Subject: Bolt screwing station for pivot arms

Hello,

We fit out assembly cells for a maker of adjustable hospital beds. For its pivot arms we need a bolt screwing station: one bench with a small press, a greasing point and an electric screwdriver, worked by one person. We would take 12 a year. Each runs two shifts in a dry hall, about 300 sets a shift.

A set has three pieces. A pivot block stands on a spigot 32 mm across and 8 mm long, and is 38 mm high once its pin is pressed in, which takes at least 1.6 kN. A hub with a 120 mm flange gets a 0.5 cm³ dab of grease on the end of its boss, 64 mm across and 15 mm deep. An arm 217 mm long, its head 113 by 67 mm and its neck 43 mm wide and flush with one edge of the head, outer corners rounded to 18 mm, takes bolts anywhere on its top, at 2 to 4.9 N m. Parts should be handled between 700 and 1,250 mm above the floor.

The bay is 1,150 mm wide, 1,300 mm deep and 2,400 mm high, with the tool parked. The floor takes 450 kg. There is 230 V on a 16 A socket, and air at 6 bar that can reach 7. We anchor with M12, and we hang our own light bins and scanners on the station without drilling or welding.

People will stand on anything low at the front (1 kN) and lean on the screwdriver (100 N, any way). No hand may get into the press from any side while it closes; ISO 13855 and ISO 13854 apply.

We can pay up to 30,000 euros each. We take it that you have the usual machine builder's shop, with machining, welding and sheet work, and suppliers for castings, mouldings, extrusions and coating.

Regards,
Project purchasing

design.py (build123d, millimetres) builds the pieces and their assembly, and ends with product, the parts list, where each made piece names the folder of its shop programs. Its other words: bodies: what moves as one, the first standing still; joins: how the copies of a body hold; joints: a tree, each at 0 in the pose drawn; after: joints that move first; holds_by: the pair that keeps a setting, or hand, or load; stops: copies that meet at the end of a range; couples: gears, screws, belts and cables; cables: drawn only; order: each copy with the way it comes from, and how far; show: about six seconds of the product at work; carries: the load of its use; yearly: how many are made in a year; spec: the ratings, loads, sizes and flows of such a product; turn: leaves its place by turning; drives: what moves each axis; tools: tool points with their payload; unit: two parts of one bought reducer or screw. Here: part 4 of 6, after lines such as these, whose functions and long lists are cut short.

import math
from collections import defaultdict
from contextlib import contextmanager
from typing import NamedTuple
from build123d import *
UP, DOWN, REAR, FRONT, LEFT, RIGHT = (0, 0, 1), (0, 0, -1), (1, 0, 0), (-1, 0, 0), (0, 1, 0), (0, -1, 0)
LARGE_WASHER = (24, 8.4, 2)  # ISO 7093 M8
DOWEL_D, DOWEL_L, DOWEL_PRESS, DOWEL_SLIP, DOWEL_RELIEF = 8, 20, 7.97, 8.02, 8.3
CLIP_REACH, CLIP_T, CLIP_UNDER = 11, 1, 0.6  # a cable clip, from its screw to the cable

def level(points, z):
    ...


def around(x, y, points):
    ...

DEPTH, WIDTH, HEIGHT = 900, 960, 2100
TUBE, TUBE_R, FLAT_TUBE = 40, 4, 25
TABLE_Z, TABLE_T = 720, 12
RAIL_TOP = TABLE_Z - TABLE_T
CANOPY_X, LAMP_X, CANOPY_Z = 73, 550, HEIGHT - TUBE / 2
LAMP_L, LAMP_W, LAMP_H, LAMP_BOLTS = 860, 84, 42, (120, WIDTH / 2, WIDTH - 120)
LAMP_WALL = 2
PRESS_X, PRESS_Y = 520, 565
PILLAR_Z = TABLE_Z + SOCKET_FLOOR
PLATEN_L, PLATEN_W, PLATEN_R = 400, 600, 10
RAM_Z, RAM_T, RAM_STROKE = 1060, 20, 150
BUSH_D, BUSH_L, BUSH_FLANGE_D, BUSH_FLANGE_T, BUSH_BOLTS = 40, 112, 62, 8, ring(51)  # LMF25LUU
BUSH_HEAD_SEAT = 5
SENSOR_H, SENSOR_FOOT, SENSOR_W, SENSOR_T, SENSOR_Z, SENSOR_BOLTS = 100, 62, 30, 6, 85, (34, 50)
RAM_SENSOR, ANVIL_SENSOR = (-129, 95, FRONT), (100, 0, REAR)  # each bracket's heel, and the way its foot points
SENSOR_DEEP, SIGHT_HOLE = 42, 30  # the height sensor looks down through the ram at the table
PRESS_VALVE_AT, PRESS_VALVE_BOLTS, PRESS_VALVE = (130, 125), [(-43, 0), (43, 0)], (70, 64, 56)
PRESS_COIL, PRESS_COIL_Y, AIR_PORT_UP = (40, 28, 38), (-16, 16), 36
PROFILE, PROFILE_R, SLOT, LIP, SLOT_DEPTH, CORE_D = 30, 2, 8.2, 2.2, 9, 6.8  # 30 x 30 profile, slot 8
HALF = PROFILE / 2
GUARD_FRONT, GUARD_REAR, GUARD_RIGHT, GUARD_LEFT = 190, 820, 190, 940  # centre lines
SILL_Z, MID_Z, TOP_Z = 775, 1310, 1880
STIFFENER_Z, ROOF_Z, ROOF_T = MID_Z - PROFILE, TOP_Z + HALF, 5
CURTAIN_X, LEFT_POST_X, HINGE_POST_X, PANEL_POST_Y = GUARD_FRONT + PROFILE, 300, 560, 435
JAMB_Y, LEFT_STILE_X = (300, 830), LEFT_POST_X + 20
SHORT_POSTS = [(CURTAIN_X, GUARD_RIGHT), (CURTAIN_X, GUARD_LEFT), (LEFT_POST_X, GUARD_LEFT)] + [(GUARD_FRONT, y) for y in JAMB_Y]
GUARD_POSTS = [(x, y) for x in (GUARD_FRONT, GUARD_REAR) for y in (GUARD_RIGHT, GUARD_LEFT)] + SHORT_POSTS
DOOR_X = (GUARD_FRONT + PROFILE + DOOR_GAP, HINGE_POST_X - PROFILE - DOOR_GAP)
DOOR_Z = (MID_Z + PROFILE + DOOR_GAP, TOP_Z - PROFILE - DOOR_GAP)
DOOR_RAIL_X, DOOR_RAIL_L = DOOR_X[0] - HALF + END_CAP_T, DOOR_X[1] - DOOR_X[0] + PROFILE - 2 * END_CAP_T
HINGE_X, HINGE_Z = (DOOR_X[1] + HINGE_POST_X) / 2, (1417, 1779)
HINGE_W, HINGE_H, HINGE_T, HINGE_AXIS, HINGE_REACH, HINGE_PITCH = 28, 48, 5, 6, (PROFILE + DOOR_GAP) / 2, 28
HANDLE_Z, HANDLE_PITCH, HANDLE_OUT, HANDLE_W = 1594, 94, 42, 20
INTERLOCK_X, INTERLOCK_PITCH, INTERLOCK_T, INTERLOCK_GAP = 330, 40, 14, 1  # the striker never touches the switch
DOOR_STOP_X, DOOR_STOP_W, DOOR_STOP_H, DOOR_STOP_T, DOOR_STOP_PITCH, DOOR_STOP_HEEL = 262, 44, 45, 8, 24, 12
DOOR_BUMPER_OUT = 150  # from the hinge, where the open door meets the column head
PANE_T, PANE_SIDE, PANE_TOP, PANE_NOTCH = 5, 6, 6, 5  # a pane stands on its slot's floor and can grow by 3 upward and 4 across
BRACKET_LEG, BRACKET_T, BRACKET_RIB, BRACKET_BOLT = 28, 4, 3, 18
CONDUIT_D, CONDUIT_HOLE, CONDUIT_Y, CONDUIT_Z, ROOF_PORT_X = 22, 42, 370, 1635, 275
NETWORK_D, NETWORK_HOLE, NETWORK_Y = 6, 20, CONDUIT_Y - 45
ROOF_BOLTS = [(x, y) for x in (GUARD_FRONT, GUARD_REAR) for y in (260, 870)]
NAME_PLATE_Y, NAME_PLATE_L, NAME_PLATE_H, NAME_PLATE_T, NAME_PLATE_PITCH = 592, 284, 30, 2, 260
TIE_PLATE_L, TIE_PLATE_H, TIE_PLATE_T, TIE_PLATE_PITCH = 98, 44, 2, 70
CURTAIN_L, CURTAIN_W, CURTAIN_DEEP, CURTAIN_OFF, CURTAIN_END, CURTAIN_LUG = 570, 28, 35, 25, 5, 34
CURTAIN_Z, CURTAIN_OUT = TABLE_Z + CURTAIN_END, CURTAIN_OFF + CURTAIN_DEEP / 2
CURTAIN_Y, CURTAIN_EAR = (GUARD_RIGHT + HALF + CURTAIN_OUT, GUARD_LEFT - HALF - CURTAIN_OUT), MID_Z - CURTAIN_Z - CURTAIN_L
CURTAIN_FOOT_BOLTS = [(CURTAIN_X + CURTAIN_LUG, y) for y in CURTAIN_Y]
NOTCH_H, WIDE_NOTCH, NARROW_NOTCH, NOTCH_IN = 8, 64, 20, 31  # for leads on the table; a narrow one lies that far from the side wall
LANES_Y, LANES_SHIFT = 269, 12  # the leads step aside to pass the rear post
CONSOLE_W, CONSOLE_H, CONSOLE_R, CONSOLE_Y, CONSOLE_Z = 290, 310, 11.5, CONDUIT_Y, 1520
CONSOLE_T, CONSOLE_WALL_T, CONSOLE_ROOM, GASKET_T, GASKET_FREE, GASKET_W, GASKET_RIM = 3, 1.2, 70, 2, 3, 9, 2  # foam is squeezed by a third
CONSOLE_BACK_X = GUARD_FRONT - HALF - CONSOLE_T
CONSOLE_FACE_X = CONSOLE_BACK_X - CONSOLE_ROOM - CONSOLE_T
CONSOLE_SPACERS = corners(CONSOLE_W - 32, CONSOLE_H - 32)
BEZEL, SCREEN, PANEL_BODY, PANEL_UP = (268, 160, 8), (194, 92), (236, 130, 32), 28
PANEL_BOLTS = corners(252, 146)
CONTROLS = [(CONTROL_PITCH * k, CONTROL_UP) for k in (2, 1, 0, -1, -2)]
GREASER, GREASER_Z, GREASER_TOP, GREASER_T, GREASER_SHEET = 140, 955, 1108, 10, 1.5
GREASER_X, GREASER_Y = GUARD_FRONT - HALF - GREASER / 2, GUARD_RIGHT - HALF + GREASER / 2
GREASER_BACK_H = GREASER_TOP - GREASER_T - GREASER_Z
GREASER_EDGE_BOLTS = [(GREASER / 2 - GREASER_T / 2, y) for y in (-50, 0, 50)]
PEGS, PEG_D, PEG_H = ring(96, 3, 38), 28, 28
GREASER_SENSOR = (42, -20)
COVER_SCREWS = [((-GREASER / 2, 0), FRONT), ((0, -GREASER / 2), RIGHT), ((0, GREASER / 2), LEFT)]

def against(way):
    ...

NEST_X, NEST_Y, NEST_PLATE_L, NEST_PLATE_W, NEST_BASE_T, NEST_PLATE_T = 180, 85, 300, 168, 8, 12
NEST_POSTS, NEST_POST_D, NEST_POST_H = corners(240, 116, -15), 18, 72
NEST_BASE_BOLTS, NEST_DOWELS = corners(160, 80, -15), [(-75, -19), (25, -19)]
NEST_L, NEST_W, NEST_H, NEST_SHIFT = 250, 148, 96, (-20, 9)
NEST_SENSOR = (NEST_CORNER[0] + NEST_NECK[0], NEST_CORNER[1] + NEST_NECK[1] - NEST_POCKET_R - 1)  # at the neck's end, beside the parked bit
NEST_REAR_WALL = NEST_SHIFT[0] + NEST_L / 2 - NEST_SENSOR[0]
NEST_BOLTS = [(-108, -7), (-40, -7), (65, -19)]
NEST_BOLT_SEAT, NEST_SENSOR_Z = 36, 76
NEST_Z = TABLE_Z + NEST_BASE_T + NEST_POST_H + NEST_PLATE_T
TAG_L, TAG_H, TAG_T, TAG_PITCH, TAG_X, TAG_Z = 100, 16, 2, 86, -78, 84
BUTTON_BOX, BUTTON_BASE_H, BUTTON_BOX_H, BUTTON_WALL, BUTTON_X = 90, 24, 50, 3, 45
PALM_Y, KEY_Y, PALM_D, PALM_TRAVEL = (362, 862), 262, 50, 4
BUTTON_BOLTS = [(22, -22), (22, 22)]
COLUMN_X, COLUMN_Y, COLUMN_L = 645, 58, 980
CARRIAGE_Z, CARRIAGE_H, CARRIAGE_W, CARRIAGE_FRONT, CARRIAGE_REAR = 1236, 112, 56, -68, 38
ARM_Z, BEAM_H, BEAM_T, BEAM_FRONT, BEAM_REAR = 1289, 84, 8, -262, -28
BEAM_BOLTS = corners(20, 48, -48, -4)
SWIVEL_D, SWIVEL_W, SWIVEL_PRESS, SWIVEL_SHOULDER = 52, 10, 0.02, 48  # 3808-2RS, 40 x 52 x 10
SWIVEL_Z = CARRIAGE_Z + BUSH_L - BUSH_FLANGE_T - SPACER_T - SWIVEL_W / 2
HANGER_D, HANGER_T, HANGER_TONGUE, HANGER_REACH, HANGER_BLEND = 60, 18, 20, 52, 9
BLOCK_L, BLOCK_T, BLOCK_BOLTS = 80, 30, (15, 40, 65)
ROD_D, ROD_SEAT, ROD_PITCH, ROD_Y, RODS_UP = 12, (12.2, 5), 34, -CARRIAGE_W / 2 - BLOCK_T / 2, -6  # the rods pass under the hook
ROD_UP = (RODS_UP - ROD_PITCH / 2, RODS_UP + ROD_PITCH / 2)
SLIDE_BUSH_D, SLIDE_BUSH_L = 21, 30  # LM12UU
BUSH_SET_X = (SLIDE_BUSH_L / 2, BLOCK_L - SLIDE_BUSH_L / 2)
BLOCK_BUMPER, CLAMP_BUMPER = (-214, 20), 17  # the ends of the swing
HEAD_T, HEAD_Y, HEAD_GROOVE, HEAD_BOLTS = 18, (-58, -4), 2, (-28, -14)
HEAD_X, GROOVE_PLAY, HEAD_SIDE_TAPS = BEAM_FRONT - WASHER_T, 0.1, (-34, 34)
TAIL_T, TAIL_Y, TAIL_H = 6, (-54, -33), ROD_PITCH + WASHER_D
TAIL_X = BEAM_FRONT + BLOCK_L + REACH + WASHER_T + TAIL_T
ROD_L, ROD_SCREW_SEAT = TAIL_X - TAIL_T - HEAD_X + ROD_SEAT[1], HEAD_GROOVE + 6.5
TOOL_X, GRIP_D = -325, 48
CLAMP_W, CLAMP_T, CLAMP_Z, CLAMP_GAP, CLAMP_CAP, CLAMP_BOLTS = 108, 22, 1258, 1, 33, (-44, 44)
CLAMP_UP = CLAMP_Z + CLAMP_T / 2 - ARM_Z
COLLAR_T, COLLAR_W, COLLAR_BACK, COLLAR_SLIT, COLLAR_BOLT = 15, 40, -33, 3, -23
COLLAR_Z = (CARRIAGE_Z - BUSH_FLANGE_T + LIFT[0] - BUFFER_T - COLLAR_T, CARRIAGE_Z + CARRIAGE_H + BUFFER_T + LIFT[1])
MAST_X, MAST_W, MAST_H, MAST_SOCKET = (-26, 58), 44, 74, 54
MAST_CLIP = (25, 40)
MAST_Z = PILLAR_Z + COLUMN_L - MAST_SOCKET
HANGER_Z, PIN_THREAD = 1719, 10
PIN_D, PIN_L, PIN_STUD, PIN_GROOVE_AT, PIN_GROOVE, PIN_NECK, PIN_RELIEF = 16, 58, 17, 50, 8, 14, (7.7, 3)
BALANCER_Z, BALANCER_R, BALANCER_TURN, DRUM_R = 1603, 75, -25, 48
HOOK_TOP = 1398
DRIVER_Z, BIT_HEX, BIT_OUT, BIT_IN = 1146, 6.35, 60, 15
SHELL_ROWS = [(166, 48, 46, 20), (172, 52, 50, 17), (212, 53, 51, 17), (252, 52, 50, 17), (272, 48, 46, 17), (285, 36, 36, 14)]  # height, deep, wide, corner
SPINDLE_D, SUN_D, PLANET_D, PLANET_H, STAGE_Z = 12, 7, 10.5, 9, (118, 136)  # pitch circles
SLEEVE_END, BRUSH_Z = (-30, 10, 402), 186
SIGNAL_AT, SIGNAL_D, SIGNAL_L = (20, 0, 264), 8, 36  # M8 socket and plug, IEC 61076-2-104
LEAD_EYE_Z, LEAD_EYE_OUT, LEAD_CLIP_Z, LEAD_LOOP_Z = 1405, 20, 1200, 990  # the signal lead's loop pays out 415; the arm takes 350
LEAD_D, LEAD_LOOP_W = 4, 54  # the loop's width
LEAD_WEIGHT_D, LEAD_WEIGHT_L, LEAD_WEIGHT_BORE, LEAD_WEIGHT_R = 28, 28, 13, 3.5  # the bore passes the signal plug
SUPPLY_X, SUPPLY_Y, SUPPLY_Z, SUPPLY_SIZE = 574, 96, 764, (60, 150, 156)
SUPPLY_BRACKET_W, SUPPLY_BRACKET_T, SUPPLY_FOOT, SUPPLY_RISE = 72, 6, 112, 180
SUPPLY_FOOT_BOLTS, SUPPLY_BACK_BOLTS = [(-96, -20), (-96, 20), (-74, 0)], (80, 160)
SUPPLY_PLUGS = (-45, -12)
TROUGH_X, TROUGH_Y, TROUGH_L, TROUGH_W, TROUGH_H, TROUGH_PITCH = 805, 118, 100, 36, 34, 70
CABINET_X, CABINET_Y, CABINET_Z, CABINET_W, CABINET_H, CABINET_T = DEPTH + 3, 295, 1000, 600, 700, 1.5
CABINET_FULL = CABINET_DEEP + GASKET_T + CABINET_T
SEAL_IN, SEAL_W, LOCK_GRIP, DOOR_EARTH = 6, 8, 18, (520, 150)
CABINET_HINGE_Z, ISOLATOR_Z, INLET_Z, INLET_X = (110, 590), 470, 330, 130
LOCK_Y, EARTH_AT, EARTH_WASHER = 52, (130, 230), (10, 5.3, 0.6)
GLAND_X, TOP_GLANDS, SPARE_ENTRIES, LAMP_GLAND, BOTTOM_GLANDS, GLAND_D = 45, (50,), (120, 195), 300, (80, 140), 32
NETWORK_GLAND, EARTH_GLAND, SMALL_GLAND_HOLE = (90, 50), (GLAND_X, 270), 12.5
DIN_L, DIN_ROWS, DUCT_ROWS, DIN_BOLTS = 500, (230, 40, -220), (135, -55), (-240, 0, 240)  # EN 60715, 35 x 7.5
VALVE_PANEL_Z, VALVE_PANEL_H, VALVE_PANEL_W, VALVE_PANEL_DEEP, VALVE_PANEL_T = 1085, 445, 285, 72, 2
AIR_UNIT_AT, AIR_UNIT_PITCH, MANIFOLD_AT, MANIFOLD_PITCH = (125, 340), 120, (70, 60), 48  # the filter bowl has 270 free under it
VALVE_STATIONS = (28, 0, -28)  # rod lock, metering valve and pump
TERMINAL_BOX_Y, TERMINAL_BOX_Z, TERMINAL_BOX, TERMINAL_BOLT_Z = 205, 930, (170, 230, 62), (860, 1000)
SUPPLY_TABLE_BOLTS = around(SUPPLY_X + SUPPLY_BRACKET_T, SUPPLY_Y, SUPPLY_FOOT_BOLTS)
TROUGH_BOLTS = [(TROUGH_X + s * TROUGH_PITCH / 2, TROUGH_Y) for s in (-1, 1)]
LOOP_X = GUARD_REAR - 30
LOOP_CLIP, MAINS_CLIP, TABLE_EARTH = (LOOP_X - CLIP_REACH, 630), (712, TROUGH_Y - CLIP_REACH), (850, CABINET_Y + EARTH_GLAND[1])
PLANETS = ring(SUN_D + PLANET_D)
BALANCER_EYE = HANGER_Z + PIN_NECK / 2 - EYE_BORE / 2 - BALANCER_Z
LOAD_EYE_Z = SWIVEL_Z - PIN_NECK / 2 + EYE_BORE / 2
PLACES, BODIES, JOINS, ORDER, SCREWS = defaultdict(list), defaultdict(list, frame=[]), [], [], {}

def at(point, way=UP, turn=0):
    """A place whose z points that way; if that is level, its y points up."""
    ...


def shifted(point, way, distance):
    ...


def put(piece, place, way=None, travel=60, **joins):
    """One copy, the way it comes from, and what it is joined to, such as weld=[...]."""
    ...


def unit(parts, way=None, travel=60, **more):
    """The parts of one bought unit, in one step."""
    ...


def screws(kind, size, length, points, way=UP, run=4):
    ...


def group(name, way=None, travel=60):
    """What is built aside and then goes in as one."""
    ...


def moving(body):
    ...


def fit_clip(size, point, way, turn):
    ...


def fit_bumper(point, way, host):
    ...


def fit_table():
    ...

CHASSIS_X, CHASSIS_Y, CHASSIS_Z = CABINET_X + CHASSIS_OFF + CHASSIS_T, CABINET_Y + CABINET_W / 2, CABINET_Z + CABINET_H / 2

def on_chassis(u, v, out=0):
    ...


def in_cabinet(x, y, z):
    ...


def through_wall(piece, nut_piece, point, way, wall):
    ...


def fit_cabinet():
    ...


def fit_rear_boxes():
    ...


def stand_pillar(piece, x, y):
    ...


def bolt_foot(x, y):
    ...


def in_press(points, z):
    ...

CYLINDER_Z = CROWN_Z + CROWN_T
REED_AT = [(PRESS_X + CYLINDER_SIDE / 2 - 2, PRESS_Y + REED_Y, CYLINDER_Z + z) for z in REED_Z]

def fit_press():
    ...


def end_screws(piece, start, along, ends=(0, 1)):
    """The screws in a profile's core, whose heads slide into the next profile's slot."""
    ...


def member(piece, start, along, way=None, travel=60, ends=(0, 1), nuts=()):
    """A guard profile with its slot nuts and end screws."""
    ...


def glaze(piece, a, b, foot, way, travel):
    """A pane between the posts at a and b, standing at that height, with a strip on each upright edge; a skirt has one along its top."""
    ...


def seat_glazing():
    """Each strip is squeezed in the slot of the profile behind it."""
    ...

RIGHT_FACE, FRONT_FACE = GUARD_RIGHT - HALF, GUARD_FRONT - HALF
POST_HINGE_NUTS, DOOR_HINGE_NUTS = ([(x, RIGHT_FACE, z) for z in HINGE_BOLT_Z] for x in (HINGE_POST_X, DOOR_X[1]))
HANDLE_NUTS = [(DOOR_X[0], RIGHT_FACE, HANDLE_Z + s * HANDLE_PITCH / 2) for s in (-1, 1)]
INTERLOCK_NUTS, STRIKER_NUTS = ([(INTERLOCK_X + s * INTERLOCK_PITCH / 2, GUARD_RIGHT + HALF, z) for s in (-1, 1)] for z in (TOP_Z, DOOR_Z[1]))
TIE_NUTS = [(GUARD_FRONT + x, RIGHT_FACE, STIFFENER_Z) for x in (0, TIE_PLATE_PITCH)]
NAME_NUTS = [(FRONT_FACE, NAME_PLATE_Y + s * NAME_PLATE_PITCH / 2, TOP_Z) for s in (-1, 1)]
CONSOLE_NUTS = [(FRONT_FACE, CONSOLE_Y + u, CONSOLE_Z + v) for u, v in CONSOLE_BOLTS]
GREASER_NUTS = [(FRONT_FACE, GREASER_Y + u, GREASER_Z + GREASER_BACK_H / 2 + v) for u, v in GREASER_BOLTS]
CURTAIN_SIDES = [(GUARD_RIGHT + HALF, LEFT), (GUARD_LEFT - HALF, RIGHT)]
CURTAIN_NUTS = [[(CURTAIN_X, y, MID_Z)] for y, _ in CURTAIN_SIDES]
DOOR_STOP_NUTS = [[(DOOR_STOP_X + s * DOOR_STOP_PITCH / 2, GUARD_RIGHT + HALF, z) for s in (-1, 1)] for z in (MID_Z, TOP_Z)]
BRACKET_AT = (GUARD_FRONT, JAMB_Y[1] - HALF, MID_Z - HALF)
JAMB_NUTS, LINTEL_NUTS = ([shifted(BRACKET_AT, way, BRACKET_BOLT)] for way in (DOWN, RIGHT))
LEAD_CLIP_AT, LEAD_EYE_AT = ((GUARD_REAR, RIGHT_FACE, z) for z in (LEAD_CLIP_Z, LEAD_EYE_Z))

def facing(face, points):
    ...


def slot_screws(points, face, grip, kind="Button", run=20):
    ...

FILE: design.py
def fit_guard():
    on_sill, on_mid = SILL_Z + HALF - SLOT_DEPTH, MID_Z + HALF - SLOT_DEPTH
    front_right, front_left, rear_right, rear_left = GUARD_POSTS[:4]
    left_stile = (LEFT_STILE_X, GUARD_LEFT)
    drop, roof_nuts = ROOF_Z - TABLE_Z + 20, facing(UP, level(ROOF_BOLTS, ROOF_Z))
    left_rails, right_rails = ([("Side guard rail", (GUARD_FRONT + HALF, y, z), REAR) for z in (MID_Z, TOP_Z)] for y in (GUARD_LEFT, GUARD_RIGHT))
    front_rails = [("Long guard rail", (GUARD_FRONT, GUARD_RIGHT + HALF, z), LEFT) for z in (MID_Z, TOP_Z)]
    with group("three guard walls", LEFT, 850):
        with group("left wall"):
            member(*left_rails[0], ends=(), nuts=facing(RIGHT, CURTAIN_NUTS[1]))
            member("Short post", (LEFT_POST_X, GUARD_LEFT, TABLE_Z), UP, FRONT, 130, (1,))
            member("Upper stile", (*left_stile, MID_Z + HALF), UP, FRONT, 150)
            glaze("Left panel", SHORT_POSTS[2], rear_left, on_sill, REAR, 520)
            member("Left sill", (LEFT_POST_X + HALF, GUARD_LEFT, SILL_Z), REAR, DOWN, 80)
            glaze("Left skirt", SHORT_POSTS[2], rear_left, TABLE_Z, DOWN, 60)
            member("Short post", (CURTAIN_X, GUARD_LEFT, TABLE_Z), UP, FRONT, 50, (1,))
            glaze("Left strip", SHORT_POSTS[1], SHORT_POSTS[2], TABLE_Z, DOWN, 600)
            member(*left_rails[1], REAR, 630, ())
            glaze("Left window", front_left, left_stile, on_mid, FRONT, 150)
            glaze("Left top panel", left_stile, rear_left, on_mid, REAR, 520)
            for bar in left_rails:
                end_screws(*bar)
        member("Corner post", (*front_left, TABLE_Z), UP, UP, drop, ())
        member("Corner post", (*rear_left, TABLE_Z), UP, UP, drop, ())
        member("Long guard rail", (GUARD_REAR, GUARD_RIGHT + HALF, SILL_Z), LEFT, UP, drop)
        glaze("Rear skirt", rear_right, rear_left, TABLE_Z, DOWN, 60)
        glaze("Rear panel", rear_right, rear_left, on_sill, UP, drop)
        member("Long guard rail", (GUARD_REAR, GUARD_RIGHT + HALF, MID_Z), LEFT, UP, 620)
        glaze("Rear window", rear_right, rear_left, on_mid, UP, 600)
        member("Long guard rail", (GUARD_REAR, GUARD_RIGHT + HALF, TOP_Z), LEFT, UP, nuts=roof_nuts[2:])
        with group("front wall", UP, drop):
            member(*front_rails[0], ends=(), nuts=facing(DOWN, LINTEL_NUTS))
            member("Short post", (*SHORT_POSTS[3], TABLE_Z), UP, RIGHT, 130, (1,), facing(FRONT, GREASER_NUTS[2:]))
            member("Short post", (*SHORT_POSTS[4], TABLE_Z), UP, LEFT, 130, (1,), facing(RIGHT, JAMB_NUTS))
            glaze("Front strip", front_right, SHORT_POSTS[3], TABLE_Z, DOWN, 600)
            glaze("Front strip", front_left, SHORT_POSTS[4], TABLE_Z, DOWN, 600)
            member("Upper stile", (GUARD_FRONT, PANEL_POST_Y, MID_Z + HALF), UP, RIGHT, 280, nuts=facing(FRONT, CONSOLE_NUTS))
            member(*front_rails[1], LEFT, 750, (), roof_nuts[:2] + facing(FRONT, NAME_NUTS))
            glaze("Console window", front_right, (GUARD_FRONT, PANEL_POST_Y), on_mid, RIGHT, 280)
            glaze("Front window", (GUARD_FRONT, PANEL_POST_Y), front_left, on_mid, LEFT, 500)
            for bar in front_rails:
                end_screws(*bar)
    with group("right wall", RIGHT):
        member(*right_rails[0], ends=(), nuts=facing(LEFT, CURTAIN_NUTS[0] + DOOR_STOP_NUTS[0]))
        member("Upper stile", (HINGE_POST_X, GUARD_RIGHT, MID_Z + HALF), UP, REAR, 280, nuts=facing(RIGHT, POST_HINGE_NUTS))
        member("Short post", (CURTAIN_X, GUARD_RIGHT, TABLE_Z), UP, FRONT, 50, (1,))
        member("Right sill", (CURTAIN_X + HALF, GUARD_RIGHT, STIFFENER_Z), REAR, RIGHT, 40, (1,), facing(RIGHT, TIE_NUTS[1:]))
        glaze("Right panel", SHORT_POSTS[0], rear_right, on_sill, DOWN, 570)
        member("Right sill", (CURTAIN_X + HALF, GUARD_RIGHT, SILL_Z), REAR, DOWN, 80)
        glaze("Right skirt", SHORT_POSTS[0], rear_right, TABLE_Z, DOWN, 60)
        member(*right_rails[1], FRONT, 300, (), facing(LEFT, INTERLOCK_NUTS + DOOR_STOP_NUTS[1]))
        glaze("Right window", (HINGE_POST_X, GUARD_RIGHT), rear_right, on_mid, REAR, 280)
        for bar in right_rails:
            end_screws(*bar)
    member("Corner post", (*front_right, TABLE_Z), UP, UP, drop, (), facing(FRONT, GREASER_NUTS[:2]) + facing(RIGHT, TIE_NUTS[:1]))
    member("Corner post", (*rear_right, TABLE_Z), UP, UP, drop, (), facing(RIGHT, [LEAD_CLIP_AT, LEAD_EYE_AT]))
    screws("Cap", 8, 30, [(x, y, RAIL_TOP) for x, y in GUARD_POSTS if y != GUARD_LEFT], DOWN)
    screws("Cap", 8, 70, [(x, y, RAIL_TOP - TUBE) for x, y in GUARD_POSTS if y == GUARD_LEFT], DOWN)
    put("Tie plate", at((GUARD_FRONT + TIE_PLATE_PITCH / 2, RIGHT_FACE, STIFFENER_Z), RIGHT), RIGHT)
    slot_screws(TIE_NUTS, RIGHT, TIE_PLATE_T)
    put("Name plate", at((FRONT_FACE, NAME_PLATE_Y, TOP_Z), FRONT), FRONT)
    slot_screws(NAME_NUTS, FRONT, NAME_PLATE_T)
    put("Corner bracket", at(BRACKET_AT, DOWN), DOWN)
    slot_screws(LINTEL_NUTS, DOWN, BRACKET_T)
    slot_screws(JAMB_NUTS, RIGHT, BRACKET_T)
    put("Lead eye", at(LEAD_EYE_AT, RIGHT), RIGHT, 12)
    put("Post cable clip", at(LEAD_CLIP_AT, RIGHT, 180), RIGHT)
    slot_screws([LEAD_CLIP_AT], RIGHT, CLIP_T)
    for (y, face), middle, nuts, turn in zip(CURTAIN_SIDES, CURTAIN_Y, CURTAIN_NUTS, (0, 180)):
        place = at((CURTAIN_X, y, CURTAIN_Z), UP, turn)
        unit([("Curtain bar", place), ("Curtain lens", place), ("Curtain end", place * Pos(0, 0, CURTAIN_L)),
              ("Curtain foot", at((CURTAIN_X, middle, TABLE_Z)))], face, 12)
        slot_screws(nuts, face, HINGE_T, run=160)
    screws("Button", 5, 16, level(CURTAIN_FOOT_BOLTS, CURTAIN_Z))
    for z, nuts, turn in zip((MID_Z, TOP_Z), DOOR_STOP_NUTS, (0, 180)):
        put("Door stop", at((DOOR_STOP_X, GUARD_RIGHT + HALF, z), LEFT, turn), LEFT)
        slot_screws(nuts, LEFT, DOOR_STOP_T)
    put("Door interlock", at((INTERLOCK_X, GUARD_RIGHT + HALF, TOP_Z), LEFT), LEFT)
    slot_screws(INTERLOCK_NUTS, LEFT, HINGE_T)
    put("Roof", at((GUARD_FRONT, GUARD_RIGHT, ROOF_Z)), UP, 30)
    slot_screws(level(ROOF_BOLTS, ROOF_Z), UP, ROOF_T)
    with group("guard door", RIGHT), moving("door"):
        member("Door rail", (DOOR_RAIL_X, GUARD_RIGHT, DOOR_Z[0]), REAR, ends=())
        member("Door stile", (DOOR_X[0], GUARD_RIGHT, DOOR_Z[0] + HALF), UP, FRONT, nuts=facing(RIGHT, HANDLE_NUTS))
        member("Door rail", (DOOR_RAIL_X, GUARD_RIGHT, DOOR_Z[1]), REAR, REAR, ends=(), nuts=facing(LEFT, STRIKER_NUTS))
        glaze("Door window", (DOOR_X[0], GUARD_RIGHT), (DOOR_X[1], GUARD_RIGHT), DOOR_Z[0] + HALF - SLOT_DEPTH, REAR, DOOR_RAIL_L)
        member("Door stile", (DOOR_X[1], GUARD_RIGHT, DOOR_Z[0] + HALF), UP, REAR, nuts=facing(RIGHT, DOOR_HINGE_NUTS))
        for k, z in enumerate(DOOR_Z, 1):
            for x, way in ((DOOR_RAIL_X, FRONT), (DOOR_RAIL_X + DOOR_RAIL_L, REAR)):
                put("End cap", at((x, GUARD_RIGHT, z), way), way, 15, press=[f"Door rail-{k}"])
        fit_bumper((HINGE_X - DOOR_BUMPER_OUT, GUARD_RIGHT - PANE_T / 2, MAST_Z + MAST_H / 2), RIGHT, "Door window-1")
        put("Door handle", at((DOOR_X[0], RIGHT_FACE, HANDLE_Z), RIGHT), RIGHT)
        slot_screws(HANDLE_NUTS, RIGHT, HINGE_T)
        put("Door striker", at((INTERLOCK_X, GUARD_RIGHT + HALF, DOOR_Z[1]), LEFT), LEFT)
        slot_screws(STRIKER_NUTS, LEFT, HINGE_T)
    for z in HINGE_Z:
        place = at((HINGE_X, RIGHT_FACE, z), RIGHT)
        unit([("Hinge fixed leaf", place), ("Hinge door leaf", place, "door")], RIGHT)
    slot_screws(POST_HINGE_NUTS, RIGHT, HINGE_T)
    with moving("door"):
        slot_screws(DOOR_HINGE_NUTS, RIGHT, HINGE_T)
    seat_glazing()
    place = at((LAMP_X, WIDTH / 2, HEIGHT - TUBE), DOWN)
    housing = put("Lamp housing", place, DOWN, 30)
    for y in LAMP_BOLTS:
        screws("Button", 6, 50, [(LAMP_X, y, HEIGHT)])
        put("Lamp nut", at((LAMP_X, y, HEIGHT - TUBE - LAMP_WALL), DOWN), DOWN, 30)
    put("Lamp diffuser", place, DOWN, 30, snap=[housing])


def fit_console():
    def spots(x, points):
        return [(x, CONSOLE_Y + u, CONSOLE_Z + v) for u, v in points]

    def layer(x, turn=0):
        return at((x, CONSOLE_Y, CONSOLE_Z), REAR, turn)

    inside = CONSOLE_FACE_X + CONSOLE_T
    with group("console box", FRONT):
        back = put("Console back", layer(CONSOLE_BACK_X))
        upper = put("Console wall", layer(inside + GASKET_T), FRONT, weld=[back])
        put("Console wall", layer(inside + GASKET_T, 180), DOWN, weld=[back, upper])
        for spot in spots(inside, CONSOLE_SPACERS):
            put("Console spacer", at(spot, REAR), FRONT, 80)
            screws("Button", 5, 10, [shifted(spot, REAR, CONSOLE_ROOM + CONSOLE_T)], REAR)
        through_wall("Conduit gland", "Gland nut", (FRONT_FACE, CONDUIT_Y, CONDUIT_Z), REAR, CONSOLE_T)
        through_wall("Cable gland", "Cable gland nut", (FRONT_FACE, NETWORK_Y, CONDUIT_Z), REAR, CONSOLE_T)
    slot_screws(CONSOLE_NUTS, FRONT, CONSOLE_T)
    with group("console face", FRONT):
        face = put("Console face", layer(CONSOLE_FACE_X))
        put("Console gasket", layer(inside), REAR, glue=[face])
        place = at((CONSOLE_FACE_X, CONSOLE_Y, CONSOLE_Z + PANEL_UP), FRONT)
        unit([("Touch panel", place), ("Touch screen", place * Pos(0, 0, BEZEL[2] - 2))], FRONT)
        JOINS.append(["Touch screen-1", "Touch panel-1", "glue"])
        screws("Button", 4, 8, spots(inside, around(0, PANEL_UP, PANEL_BOLTS)), REAR)
        for piece, spot in zip(("Start button", "Stop button", "Mode selector", "Emergency stop", "Fault lamp"), spots(CONSOLE_FACE_X, CONTROLS)):
            through_wall(piece, "Panel nut", spot, FRONT, CONSOLE_T)
    screws("Button", 5, 10, spots(CONSOLE_FACE_X, CONSOLE_SPACERS), FRONT)


def fit_greaser():
    def spots(points, z):
        return level(around(GREASER_X, GREASER_Y, points), z)

    under = GREASER_TOP - GREASER_T
    put("Greaser back", at((FRONT_FACE, GREASER_Y, GREASER_Z + GREASER_BACK_H / 2), FRONT), FRONT)
    slot_screws(GREASER_NUTS, FRONT, GREASER_T - 6, "Cap")
    with group("greaser deck", FRONT):
        put("Greaser deck", at((GREASER_X, GREASER_Y, under)))
        for spot in spots(PEGS, GREASER_TOP):
            put("Peg", at(spot), UP)
            screws("Cap", 6, 25, [shifted(spot, DOWN, GREASER_T)], DOWN)
        put("Part sensor", at(spots([GREASER_SENSOR], GREASER_TOP)[0], DOWN), DOWN)
        put("Sensor nut", at(spots([GREASER_SENSOR], under)[0], DOWN), DOWN)
        put("Metering valve", at((GREASER_X, GREASER_Y, under)), DOWN)
        put("Grease nozzle", at((GREASER_X, GREASER_Y, GREASER_TOP)), UP)
    screws("Button", 5, 20, spots(GREASER_EDGE_BOLTS, GREASER_TOP))
    put("Greaser cover", at((GREASER_X, GREASER_Y, GREASER_Z)), FRONT, 150)
    for spot, way in COVER_SCREWS:
        screws("Button", 4, 10, spots([spot], under + GREASER_T / 2), way)


NEST_SENSOR_AT = (NEST_X + NEST_SENSOR[0], NEST_Y + NEST_SENSOR[1], NEST_Z + NEST_SENSOR_Z)


def fit_nest():
    def spots(points, z):
        return level(around(NEST_X, NEST_Y, points), z)

    with group("nest base", UP, 20):
        put("Nest base", at((NEST_X, NEST_Y, TABLE_Z)))
        for spot in spots(NEST_POSTS, TABLE_Z):
            put("Nest post", at(shifted(spot, UP, NEST_BASE_T)), UP)
            screws("Sunk", 8, 25, [spot], DOWN)
    screws("Button", 6, 16, spots(NEST_BASE_BOLTS, TABLE_Z + NEST_BASE_T))
    top = put("Nest plate", at((NEST_X, NEST_Y, NEST_Z - NEST_PLATE_T)), UP)
    screws("Sunk", 8, 25, spots(NEST_POSTS, NEST_Z))
    for spot in spots(NEST_DOWELS, NEST_Z - DOWEL_L / 2):
        put("Dowel", at(spot), UP, 25, press=[top])
    put("Nest", at((NEST_X, NEST_Y, NEST_Z)), UP, 30)
    for spot in spots(NEST_BOLTS, NEST_Z + NEST_BOLT_SEAT):
        put("Large washer", at(spot), UP, NEST_H)
    screws("Cap", 8, 50, spots(NEST_BOLTS, NEST_Z + NEST_BOLT_SEAT + LARGE_WASHER[2]), run=NEST_H - NEST_BOLT_SEAT)
    put("Part sensor", at(NEST_SENSOR_AT, REAR), REAR, 25)
    put("Sensor nut", at(shifted(NEST_SENSOR_AT, REAR, NEST_REAR_WALL), REAR), REAR, 45)
    tag = (NEST_X + TAG_X, NEST_Y + NEST_SHIFT[1] - NEST_W / 2, NEST_Z + TAG_Z)
    put("Nest tag", at(tag, RIGHT), RIGHT)
    screws("Button", 4, 10, [(tag[0] + s * TAG_PITCH / 2, tag[1] - TAG_T, tag[2]) for s in (-1, 1)], RIGHT)


def fit_button_boxes():
    for y, palm in ((PALM_Y[0], "right palm"), (PALM_Y[1], "left palm"), (KEY_Y, None)):
        base, lid = at((BUTTON_X, y, TABLE_Z)), at((BUTTON_X, y, TABLE_Z + BUTTON_BOX_H), UP, -45)
        plug = at((BUTTON_X - BUTTON_BOX / 2, y, TABLE_Z + BUTTON_BASE_H / 2 + 2), FRONT)
        if palm:
            unit([("Button box base", base), ("Button box lid", base), ("Button box plug", plug), ("Palm switch", lid), ("Palm head", lid, palm)], UP)
        else:
            unit([("Key box base", base), ("Key box lid", base), ("Key box plug", plug), ("Key switch", lid), ("Key tag", lid)], UP)
        screws("Button", 5, 25, level(around(BUTTON_X, y, BUTTON_BOLTS), RAIL_TOP), DOWN)


def on_arm(x, y, z):
    return COLUMN_X + x, COLUMN_Y + y, z


def heading(degrees):
    return math.cos(math.radians(degrees)), math.sin(math.radians(degrees)), 0


def fit_collar(z):
    place = at(on_arm(0, 0, z), UP, 180)
    put("Stop collar", place, UP, PILLAR_Z + COLUMN_L + 10 - z, clamp=["Column-1"])
    screws("Cap", 6, 35, [tuple((place * Pos(COLLAR_BOLT, COLLAR_W / 2, COLLAR_T / 2)).position)], RIGHT)


def fit_keeper(x, z):
    """A washer wider than the hook's eye, screwed to the pin's end."""
    put("Large washer", at(on_arm(x + PIN_L, 0, z), REAR), REAR, 10)
    screws("Button", 8, 12, [on_arm(x + PIN_L + LARGE_WASHER[2], 0, z)], REAR)


DRIVER_AT = on_arm(TOOL_X, 0, DRIVER_Z)
BALANCER_AT = on_arm(MAST_X[1] + PIN_GROOVE_AT, 0, BALANCER_Z)
ROPE_X = COLUMN_X + HANGER_REACH + PIN_GROOVE_AT
SLEEVE_WAY = tuple(Edge.make_tangent_arc((0, 0, SHELL_ROWS[-1][0] + 10), UP, SLEEVE_END) % 1)
SLEEVE_AT, SIGNAL_PLUG_AT = shifted(DRIVER_AT, SLEEVE_END, 1), shifted(DRIVER_AT, SIGNAL_AT, 1)
LEAD_WEIGHT_AT = (GUARD_REAR + HALF - LEAD_LOOP_W / 2, RIGHT_FACE - LEAD_EYE_OUT, LEAD_LOOP_Z - (LEAD_WEIGHT_BORE - LEAD_D) / 2)

def fit_arm():
    stand_pillar("Column", COLUMN_X, COLUMN_Y)
    bolt_foot(COLUMN_X, COLUMN_Y)
    fit_collar(COLLAR_Z[0])
    put("Lift buffer", at(on_arm(0, 0, COLLAR_Z[0] + COLLAR_T)), UP, 760, glue=["Stop collar-1"])
    with group("arm", UP, 520), moving("carriage"):
        side, under = -CARRIAGE_W / 2, CARRIAGE_Z - BUSH_FLANGE_T + BUSH_HEAD_SEAT
        carriage = put("Carriage", at(on_arm(0, 0, CARRIAGE_Z)))
        with group("hanger", REAR, 80):
            place = at(on_arm(0, 0, SWIVEL_Z))
            with moving("hanger"):
                hanger = put("Hanger ring", place * Pos(0, 0, -HANGER_T / 2))
                put("Hanger pin", at(on_arm(HANGER_REACH, 0, SWIVEL_Z), REAR), REAR, 20)
            unit([("Swivel outer ring", place, "hanger"), ("Swivel inner ring", place)], UP, 20)
            JOINS.append(["Swivel outer ring-1", hanger, "press"])
            for way in (DOWN, UP):
                put("Swivel spacer", at(shifted(on_arm(0, 0, SWIVEL_Z), way, SWIVEL_W / 2), way), way, 10)
        put("Column bushing", at(on_arm(0, 0, CARRIAGE_Z), DOWN), DOWN, BUSH_L)
        screws("Cap", 5, 16, [on_arm(x, y, under) for x, y in BUSH_BOLTS], DOWN)
        put("Lift buffer", at(on_arm(0, 0, CARRIAGE_Z + CARRIAGE_H)), UP, glue=[carriage])
        put("Beam", at(on_arm(0, side + BEAM_T, ARM_Z), RIGHT), RIGHT)
        screws("Button", 6, 20, [on_arm(x, side, ARM_Z + z) for x, z in BEAM_BOLTS], RIGHT)
        with group("bush block", RIGHT):
            put("Bush block", at(on_arm(BEAM_FRONT, side, ARM_Z), RIGHT))
            for x, way in ((BEAM_FRONT, FRONT), (BEAM_FRONT + BLOCK_L, REAR)):
                for z in ROD_UP:
                    put("Reach bushing", at(on_arm(x, ROD_Y, ARM_Z + z), against(way)), way, 35)
            for z, way in zip(ROD_UP, (DOWN, UP)):
                screws("Set", 5, 8, [shifted(on_arm(BEAM_FRONT + x, ROD_Y, ARM_Z + z), way, SLIDE_BUSH_D / 2 + 8) for x in BUSH_SET_X], way, 16)
            fit_bumper(on_arm(BLOCK_BUMPER[0], side - BLOCK_T, ARM_Z + BLOCK_BUMPER[1]), RIGHT, "Bush block-1")
        screws("Button", 6, 20, [on_arm(BEAM_FRONT + x, side + BEAM_T, ARM_Z + RODS_UP) for x in BLOCK_BOLTS], LEFT)
        with moving("tool"):
            with group("reach rods", FRONT, ROD_L):
                put("Rod head", at(on_arm(HEAD_X, 0, ARM_Z), FRONT))
                rods = [put("Reach rod", at(on_arm(TAIL_X - TAIL_T, ROD_Y, ARM_Z + z), FRONT), REAR) for z in ROD_UP]
                screws("Cap", 6, 16, [on_arm(HEAD_X - HEAD_T + ROD_SCREW_SEAT, ROD_Y, ARM_Z + z) for z in ROD_UP], FRONT, 12)
                put("Clamp saddle", at(on_arm(TOOL_X, 0, CLAMP_Z)), FRONT)
                screws("Cap", 5, 20, [on_arm(HEAD_X - 6, y, ARM_Z + CLAMP_UP) for y in HEAD_BOLTS], REAR)
                for z, rod in zip(ROD_UP, rods):
                    put("Reach buffer", at(on_arm(HEAD_X, ROD_Y, ARM_Z + z), REAR), REAR, ROD_L, press=[rod])
            for z, rod in zip(ROD_UP, rods):
                put("Reach buffer", at(on_arm(TAIL_X - TAIL_T, ROD_Y, ARM_Z + z), FRONT), REAR, 30, press=[rod])
            put("Rod tail", at(on_arm(TAIL_X, 0, ARM_Z), FRONT), REAR, 20)
            screws("Button", 6, 16, [on_arm(TAIL_X, ROD_Y, ARM_Z + z) for z in ROD_UP], REAR)
    fit_collar(COLLAR_Z[1])
    with group("column head", UP):
        put("Column head", at(on_arm(0, 0, MAST_Z)))
        fit_clip("Large", on_arm(MAST_CLIP[0], -MAST_W / 2, MAST_Z + MAST_CLIP[1]), RIGHT, 180)
        put("Hanger pin", at(on_arm(MAST_X[1], 0, HANGER_Z), REAR), REAR, 20)
    screws("Cap", 10, 30, [on_arm(0, 0, MAST_Z + MAST_H - 5)])
    place = at(BALANCER_AT, heading(BALANCER_TURN))
    unit([(piece, place) for piece in ("Balancer case", "Balancer cover", "Balancer shaft", "Balancer spring", "Rope guide")]
         + [("Balancer drum", place, "drum"), ("Drum bearing", place * Pos(0, 0, -38)), ("Drum bearing", place * Pos(0, 0, 10)),
            ("Balancer hook", at(shifted(BALANCER_AT, UP, BALANCER_EYE)))], path=[[0, 0, 3], [16, 0, 0], [0, -200, 0]])
    with moving("hanger"):
        unit([("Load hook", at((ROPE_X, COLUMN_Y, LOAD_EYE_Z))), ("Rope buffer", at((ROPE_X, COLUMN_Y, HOOK_TOP)))], path=[[0, 0, -3], [30, 0, 0]])
        fit_keeper(HANGER_REACH, SWIVEL_Z)
    fit_keeper(MAST_X[1], HANGER_Z)
    JOINS.extend([["Load hook-1", "Hanger pin-1", "linked"], ["Balancer hook-1", "Hanger pin-2", "linked"]])
    with moving("tool"):
        place = at(DRIVER_AT)
        fixed = ("Driver grip", "Driver left shell", "Driver right shell", "Torque sleeve", "Spindle needle bearing", "Spindle ball bearing", "Clutch spring",
                 "Clutch ring",
                 "Ring gear", "Motor stator", "Driver switch", "Driver plug")
        unit([(piece, place) for piece in fixed] + [(piece, place, "spindle") for piece in ("Driver spindle", "Driver bit", "Output carrier")]
             + [("First carrier", place, "first stage"), ("Motor rotor", place, "rotor"), ("Cable tie", Plane(SLEEVE_AT, z_dir=SLEEVE_WAY).location)]
             + [("Signal plug", at(SIGNAL_PLUG_AT, REAR))]
             + [("Planet", place * Pos(x, y, z), body) for z, body in zip(STAGE_Z, ("spindle", "first stage")) for x, y in PLANETS], FRONT)
        put("Clamp cap", at(on_arm(TOOL_X, 0, CLAMP_Z)), FRONT, clamp=["Driver grip-1"])
        screws("Cap", 6, 40, [on_arm(TOOL_X - CLAMP_CAP + 7, y, CLAMP_Z + CLAMP_T / 2) for y in CLAMP_BOLTS], FRONT)
        for x, host in ((-CLAMP_BUMPER, "Clamp cap-1"), (CLAMP_BUMPER, "Clamp saddle-1")):
            fit_bumper(on_arm(TOOL_X + x, CLAMP_W / 2, CLAMP_Z + CLAMP_T / 2), LEFT, host)
    put("Lead weight", at(LEAD_WEIGHT_AT, REAR), RIGHT)


SUPPLY_PLUG_AT = [(SUPPLY_X - SUPPLY_SIZE[0] / 2, SUPPLY_Y + y, SUPPLY_Z + SUPPLY_SIZE[2]) for y in SUPPLY_PLUGS]


def fit_supply():
    back = SUPPLY_X + SUPPLY_BRACKET_T
    with group("screwdriver supply", UP):
        put("Supply bracket", at((back, SUPPLY_Y + SUPPLY_BRACKET_W / 2, TABLE_Z), RIGHT))
        place = at((SUPPLY_X, SUPPLY_Y, SUPPLY_Z))
        unit([("Supply case", place), ("Supply board", place)] + [("Supply plug", at(point)) for point in SUPPLY_PLUG_AT], FRONT)
        screws("Button", 5, 16, [(back, SUPPLY_Y, TABLE_Z + z) for z in SUPPLY_BACK_BOLTS], REAR)
    screws("Button", 6, 16, level(SUPPLY_TABLE_BOLTS, TABLE_Z + SUPPLY_BRACKET_T))
    put("Cable trough", at((TROUGH_X, TROUGH_Y, TABLE_Z)), UP)
    screws("Button", 5, 10, level(TROUGH_BOLTS, TABLE_Z + 2))


for stage in (fit_table, fit_cabinet, fit_rear_boxes, fit_press, fit_guard, fit_nest, fit_button_boxes, fit_greaser, fit_console, fit_supply, fit_arm):
    stage()


# ================================================================ Cables and tubes

CABLES = []  # ties, ferrules, push-in fittings and the terminal box's foam entry strips are left out
BLACK_LEAD, GREY_LEAD, WHITE_LEAD, AIR_TUBE, EARTH_WIRE = "black rubber", "#85878f plastic", "white plastic", "#5b8fd6 plastic", "#7cb82f plastic"
CURTAIN_LEAD = "#d9d23c plastic"
MAINS_PAIR, CONTROL_PAIR = ("#7a4a2a plastic", "#4aa3df plastic"), ("red plastic", "#1f3a8a plastic")
CORE_WIRE_D, BEND = 2.6, 3.3  # a bend's radius, in diameters
ON_TABLE, ON_CROWN = (z + LEAD_D / 2 + CLIP_UNDER for z in (TABLE_Z, CYLINDER_Z))


def station(body, point, way):
    return [body, [round(v, 2) for v in point], [round(v, 4) for v in Vector(way).normalized()]]


def laid(d, *points, body="frame", bend=BEND):
    """Straight runs from point to point, with a round bend at each."""
    points = [Vector(p) for p in points]
    ways = [(b - a).normalized() for a, b in zip(points, points[1:])]
    out = [station(body, points[0], ways[0])]
    for corner, before, after in zip(points[1:], ways, ways[1:]):
        setback = bend * d * math.tan(math.radians(before.get_angle(after)) / 2)
        if setback > 0.1:
            out += [station(body, corner - before * setback, before), station(body, corner + after * setback, after)]
    return out + [station(body, points[-1], ways[-1])]


def hung(start, points, end, bodies=()):
    """A free curve through the points, between two laid runs."""
    chain = [Vector(p) for p in (start[-1][1], *points, end[0][1])]
    ways = [(b - a).normalized() for a, b in zip(chain, chain[1:])]
    bodies = bodies or [start[-1][0]] * len(points)
    return start + [station(body, point, a + b) for body, point, a, b in zip(bodies, points, ways, ways[1:])] + end


def cable(d, finish, through):
    CABLES.append({"d": d, "finish": finish, "through": through})


def run(d, finish, *points):
    cable(d, finish, laid(d, *points))


def wire_cabinet():
    """Places count across and up the chassis, and out from it."""
    upper, lower = DUCT_ROWS
    side = -DIN_L / 2 - 12
    top, under, relay_top, relay_under, strip = DIN_ROWS[0] + 45, DIN_ROWS[0] - 45, DIN_ROWS[1] + 50, DIN_ROWS[1] - 50, DIN_ROWS[2] + 25

    def pair(colours, out, *points):
        for k, colour in enumerate(colours):
            run(CORE_WIRE_D, colour, *[on_chassis(u, v, out + 3 * k) for u, v in points])

    def link(colours, out, a, over, b):
        pair(colours, out, a, (a[0], over), (b[0], over), b)

    inner = CABINET_W - 24
    for k, colour in enumerate(MAINS_PAIR):
        x = INLET_X - 5 + 10 * k
        run(CORE_WIRE_D, colour, *[in_cabinet(x, y, z) for y, z in ((inner, INLET_Z + 6), (inner - 20, INLET_Z + 6), (inner - 20, ISOLATOR_Z - 6),
                (inner, ISOLATOR_Z - 6))])
        run(CORE_WIRE_D, colour, in_cabinet(x, inner, ISOLATOR_Z + 6), in_cabinet(x, inner - 20, ISOLATOR_Z + 6),
            in_cabinet(x, inner - 20, CABINET_H / 2 + top + 30),
            on_chassis(191 + 18 * k, top + 30, 45), on_chassis(191 + 18 * k, top, 45))
    stud = CABINET_W - 9
    run(CORE_WIRE_D, EARTH_WIRE, *[in_cabinet(INLET_X, y, z) for y, z in ((inner, INLET_Z - 8), (inner - 20, INLET_Z - 8), (inner - 20, INLET_Z - 40),
            (stud, EARTH_AT[1] + 25), (stud, EARTH_AT[1] + 2.5))])
    run(CORE_WIRE_D, EARTH_WIRE, in_cabinet(INLET_X, stud, EARTH_AT[1] - 2.5), in_cabinet(INLET_X, stud, CABINET_H / 2 + strip - 75),
        on_chassis(-20, strip - 75, 30), on_chassis(-20, strip - 50, 30))
    door = [in_cabinet(CABINET_FULL - 9, DOOR_EARTH[0], DOOR_EARTH[1] - z) for z in (20, 2.5)]
    cable(CORE_WIRE_D, EARTH_WIRE, hung(laid(CORE_WIRE_D, *[in_cabinet(EARTH_AT[0] + x, stud, EARTH_AT[1]) for x in (2.5, 15)]),
                                        [in_cabinet(180, 560, 110), in_cabinet(200, 530, 55)], laid(CORE_WIRE_D, *door, body="cabinet door")))
    link(MAINS_PAIR, 54, (200, under), upper, (160, under))  # main breaker to the two branch breakers
    link(MAINS_PAIR, 46, (200, under), upper, (120, under))
    link(MAINS_PAIR, 54, (160, top), top + 45, (-120, top + 15))  # to the 24 V supply
    link(MAINS_PAIR, 46, (120, top), top + 25, (-20, top))  # through both contactors to the screwdriver's terminals
    link(MAINS_PAIR, 60, (-20, under), upper, (40, under))
    pair(MAINS_PAIR, 36, (40, top), (40, top + 55), (side, top + 55), (side, strip + 30), (-215, strip + 30), (-215, strip))
    pair(CONTROL_PAIR, 40, (-140, under - 15), (-140, relay_top - 5))  # 24 V to the PLC, the safety relays and the terminals
    for k, u in enumerate((20, 60, 100)):
        link(CONTROL_PAIR, 12 + 7 * k, (-100, under - 15), upper, (u, relay_top))
        run(5, GREY_LEAD, *[on_chassis(a, b, 22 + 6 * k) for a, b in ((u, relay_under), (u, lower), (-80, lower),
                (-80, strip))])  # two channels in, contacts out
    pair(CONTROL_PAIR, 40, (-120, under - 15), (-120, upper), (-40, upper), (-40, strip))
    for u in (-20, 40):  # contactor coils
        link(CONTROL_PAIR, 50 + u / 10, (20, relay_top), upper, (u, under))
    run(8, GREY_LEAD, on_chassis(-180, relay_under + 5, 30), on_chassis(-180, strip, 30))  # inputs
    run(5, GREY_LEAD, on_chassis(-140, relay_under + 5, 30), on_chassis(-140, strip, 30))  # outputs
    link(CONTROL_PAIR, 48, (-100, relay_under + 5), lower, (60, relay_under))  # both press valve outputs, through the curtain's and the two-hand relay
    link(CONTROL_PAIR, 56, (60, relay_under), lower, (100, relay_under))
    pair(CONTROL_PAIR[:1], 40, (-20, strip), (-20, under))  # the reset, through both contactors' mirror contacts to the first relay
    link(CONTROL_PAIR[:1], 35, (-20, under), upper, (40, under))
    link(CONTROL_PAIR[:1], 42, (40, under), upper, (20, relay_top))
    gland_out, end = CABINET_X + GLAND_X - CHASSIS_X, CABINET_H / 2 - 12
    u = TOP_GLANDS[0] - CABINET_W / 2
    run(8, GREY_LEAD, *[on_chassis(a, b, gland_out) for a, b in ((u, end), (u, end - 30), (side, top), (side, strip + 45), (-200, strip + 45), (-200, strip))])
    u, lamp_z, behind = LAMP_GLAND - CABINET_W / 2, HEIGHT - TUBE - 10, CABINET_X + GLAND_X
    run(5, GREY_LEAD, (LAMP_X + LAMP_W / 2, CABINET_Y + LAMP_GLAND, lamp_z), (behind, CABINET_Y + LAMP_GLAND, lamp_z),
        *[on_chassis(a, b, gland_out) for a, b in ((u, top + 35), (-60, top + 35), (-60, strip))])


def wire_console():
    cable(CONDUIT_D, GREY_LEAD, hung(laid(CONDUIT_D, in_cabinet(GLAND_X, TOP_GLANDS[0], CABINET_H - 10), in_cabinet(GLAND_X, TOP_GLANDS[0], CABINET_H + 35)),
                                     [(915, 385, 1870), (800, 330, 1945), (600, 255, 1970), (380, 290, 1985)],
                                     laid(CONDUIT_D, (ROOF_PORT_X, CONDUIT_Y, ROOF_Z), (ROOF_PORT_X, CONDUIT_Y, CONDUIT_Z),
                                          (FRONT_FACE - 12, CONDUIT_Y, CONDUIT_Z), bend=3.15)))
    mouth, lane = (FRONT_FACE - 12, CONDUIT_Y, CONDUIT_Z), CONSOLE_FACE_X + 49
    apart, out, side = (CONDUIT_D + NETWORK_D) / 2 + 1, CABINET_X + NETWORK_GLAND[0] - CHASSIS_X, -DIN_L / 2 - 12
    beside = [Vector(point) + Vector(LEFT).cross(Vector(way)).normalized() * apart for _, point, way in CABLES[-1]["through"][2:6]]
    down, socket = ROOF_PORT_X - apart, (CONSOLE_FACE_X + 22, NETWORK_Y, CONSOLE_Z + PANEL_UP + PANEL_BODY[1] / 2)
    cable(NETWORK_D, BLACK_LEAD, hung(  # from the PLC to the touch panel
        laid(NETWORK_D, *[on_chassis(u, v, out) for u, v in ((-215, DIN_ROWS[1]), (side, DIN_ROWS[1]), (side, DIN_ROWS[0]))],
             *[in_cabinet(*NETWORK_GLAND, CABINET_H + z) for z in (-40, 30)]), beside,
        laid(NETWORK_D, (down, CONDUIT_Y, ROOF_Z), (down, CONDUIT_Y, CONDUIT_Z + 150), (down, NETWORK_Y, CONDUIT_Z), (*socket[:2], CONDUIT_Z), socket)))
    for (u, v), back in [((0, PANEL_UP), PANEL_BODY[2])] + [(spot, 36) for spot in CONTROLS]:
        run(3, GREY_LEAD, mouth, (lane, *mouth[1:]), (lane, CONSOLE_Y + u, CONSOLE_Z + v), (CONSOLE_FACE_X + back, CONSOLE_Y + u, CONSOLE_Z + v))


STRIP_X, STRIP_Z, LANE_PITCH = DEPTH + 23, (TERMINAL_BOX_Z - 25, TERMINAL_BOX_Z + 25), 4.2
LANE_USERS = ["greaser", "key", "right palm", "interlock", "right curtain", "lower reed", "upper reed", "first coil", "second coil", "height", "anvil",
              "left palm", "left curtain"]
LANES = {user: LANES_Y + LANE_PITCH * (k - len(LANE_USERS) // 2) for k, user in enumerate(LANE_USERS)}


def from_terminals(y, *points):
    """From the terminal box down to the table, and on over it."""
    return [(STRIP_X, y, STRIP_Z[0]), (STRIP_X, y, ON_TABLE), *level(points, ON_TABLE)]


def in_lane(user, x, *points):
    """Along that lane as far as x, and on over the table."""
    y = LANES[user]
    return [(STRIP_X, y - LANES_SHIFT, z) for z in (STRIP_Z[0], 800)] + from_terminals(y, (x, y), *points)[1:]


def from_strip(gland):
    """The start of a cable that drops from the cabinet's terminals into that gland's conduit."""
    return [station("frame", (*gland[:2], CHASSIS_Z + DIN_ROWS[2] - 25), DOWN)]


def wire_field():
    gland = in_cabinet(GLAND_X, BOTTOM_GLANDS[0], 10)
    run(CONDUIT_D, BLACK_LEAD, gland, (*gland[:2], 730), (DEPTH + 44, TERMINAL_BOX_Y, 730), (DEPTH + 44, TERMINAL_BOX_Y, STRIP_Z[0]))
    cable(12, GREY_LEAD, from_strip(gland) + CABLES[-1]["through"])  # inside it: 36 cores, all 24 V
    earth, lug_z = in_cabinet(*EARTH_GLAND, 0)[:2], ON_TABLE + 0.5
    run(5, EARTH_WIRE, (*earth, CHASSIS_Z + DIN_ROWS[2] - 25), (*earth, lug_z), (TABLE_EARTH[0] + 3, TABLE_EARTH[1], lug_z))  # 6 mm2

    def into_box(y):
        return [(BUTTON_X + 90, y, ON_TABLE), (BUTTON_X + 68, y, TABLE_Z + 12), (BUTTON_X + 18, y, TABLE_Z + 12), (BUTTON_X + 6, y, TABLE_Z + 14)]

    corner, behind, inside = GUARD_REAR - 25, GUARD_REAR + 17, GUARD_RIGHT + HALF + 7
    right, left = ([y + LANE_PITCH * k for k in (-1, 0, 1)] for y in (GUARD_RIGHT + NOTCH_IN, GUARD_LEFT - NOTCH_IN))  # behind the curtain's bars
    anvil_eye = (PRESS_X + ANVIL_SENSOR[0] + 14, PRESS_Y, TABLE_Z + SENSOR_Z)
    greaser_eye = (GREASER_X + GREASER_SENSOR[0], GREASER_Y + GREASER_SENSOR[1], GREASER_TOP - 50)
    leads = [
        in_lane("greaser", 750, (700, right[0]), (greaser_eye[0], right[0])) + [(greaser_eye[0], right[0], 800), (*greaser_eye[:2], GREASER_Z), greaser_eye],
        in_lane("key", 750, (700, right[1]), (160, right[1]), (160, KEY_Y)) + into_box(KEY_Y),
        in_lane("right palm", 750, (700, right[2]), (166, right[2]), (166, PALM_Y[0])) + into_box(PALM_Y[0]),
        in_lane("interlock", corner) + [(corner, LANES["interlock"], 800), (corner, inside, 900), (corner, inside, TOP_Z),
                                        (INTERLOCK_X + INTERLOCK_PITCH / 2 + 11, inside, TOP_Z)],
        in_lane("anvil", corner, (corner, PRESS_Y), (700, PRESS_Y)) + [(700, *anvil_eye[1:]), anvil_eye],
        in_lane("left palm", behind, (behind, left[0]), (170, left[0]), (155, PALM_Y[1])) + into_box(PALM_Y[1]),
        from_terminals(RIGHT_FACE - 4, (380, RIGHT_FACE - 4)) + [(380, *NEST_SENSOR_AT[1:]), shifted(NEST_SENSOR_AT, REAR, 50)],
    ]
    curtain_runs = (in_lane("right curtain", corner - 6), in_lane("left curtain", behind + LANE_PITCH, (behind + LANE_PITCH, left[1]), (corner - 6, left[1])))
    for on_table, (wall, face), y in zip(curtain_runs, CURTAIN_SIDES, CURTAIN_Y):  # up the rear post, along the mid rail and over into the bar's top
        x, near, off, top = on_table[-1][0], wall + 4 * face[1], wall + 14 * face[1], MID_Z + 40
        run(LEAD_D, CURTAIN_LEAD, *on_table, (*on_table[-1][:2], 800), (x, near, 900), (x, near, MID_Z), (CURTAIN_X + 12, off, MID_Z),
            (CURTAIN_X + 12, off, top), (CURTAIN_X, y, top), (CURTAIN_X, y, CURTAIN_Z + CURTAIN_L + CURTAIN_END))

    def over_crown(user, end, back):
        x = end[0] + back
        return in_lane(user, corner) + [(corner, LANES[user], ON_CROWN), (x, LANES[user], ON_CROWN), (x, end[1], ON_CROWN), (x, *end[1:]), end]

    for user, reed, back in zip(("upper reed", "lower reed"), REED_AT, (64, 54)):
        leads.append(over_crown(user, shifted(reed, REAR, 6), back))
    plugs = in_press(around(*PRESS_VALVE_AT, [(PRESS_COIL[0] / 2, y) for y in PRESS_COIL_Y]), CYLINDER_Z + PRESS_VALVE[2] + PRESS_COIL[2] / 2)
    for user, plug, back in zip(("first coil", "second coil"), plugs, (36, 42)):  # each with its spool sensor
        leads.append(over_crown(user, plug, back))
    coil_x = DEPTH + 40
    coils = [(MANIFOLD_AT[0] + y, MANIFOLD_AT[1] + 69, 16) for y in VALVE_STATIONS]
    coils += [(AIR_UNIT_AT[0] - 24, AIR_UNIT_AT[1] + 70, 4), (AIR_UNIT_AT[0] - 72, AIR_UNIT_AT[1] + 54, 20)]
    for k, (y, z, rise) in enumerate(coils):
        lane, over = TERMINAL_BOX_Y + 26 + LANE_PITCH * k, VALVE_PANEL_Z + z + rise + LANE_PITCH * k
        out = coil_x + (16 if k < len(VALVE_STATIONS) else 0)
        leads.append([(coil_x, lane, STRIP_Z[1]), (coil_x, lane, VALVE_PANEL_Z), (out, lane, VALVE_PANEL_Z + 100), (out, lane, over), (out, y, over),
                      (out, y, VALVE_PANEL_Z + z)])
    for points in leads:
        run(LEAD_D, BLACK_LEAD, *points)
    x, y, edge, deck = PRESS_X + RAM_SENSOR[0] + SENSOR_DEEP, PRESS_Y + RAM_SENSOR[1], PRESS_X + PLATEN_L / 2, RAM_Z + RAM_T + LEAD_D / 2 + CLIP_UNDER
    cable(LEAD_D, BLACK_LEAD, hung(laid(LEAD_D, *in_lane("height", LOOP_X, (LOOP_X, y)), (LOOP_X, y, 860)), [],
                                   laid(LEAD_D, (edge + 15, y, deck - 20), (edge + 15, y, deck), (x + 70, y, deck), (x + 25, y, deck + 55), (x, y, deck + 55),
                                        body="ram")))
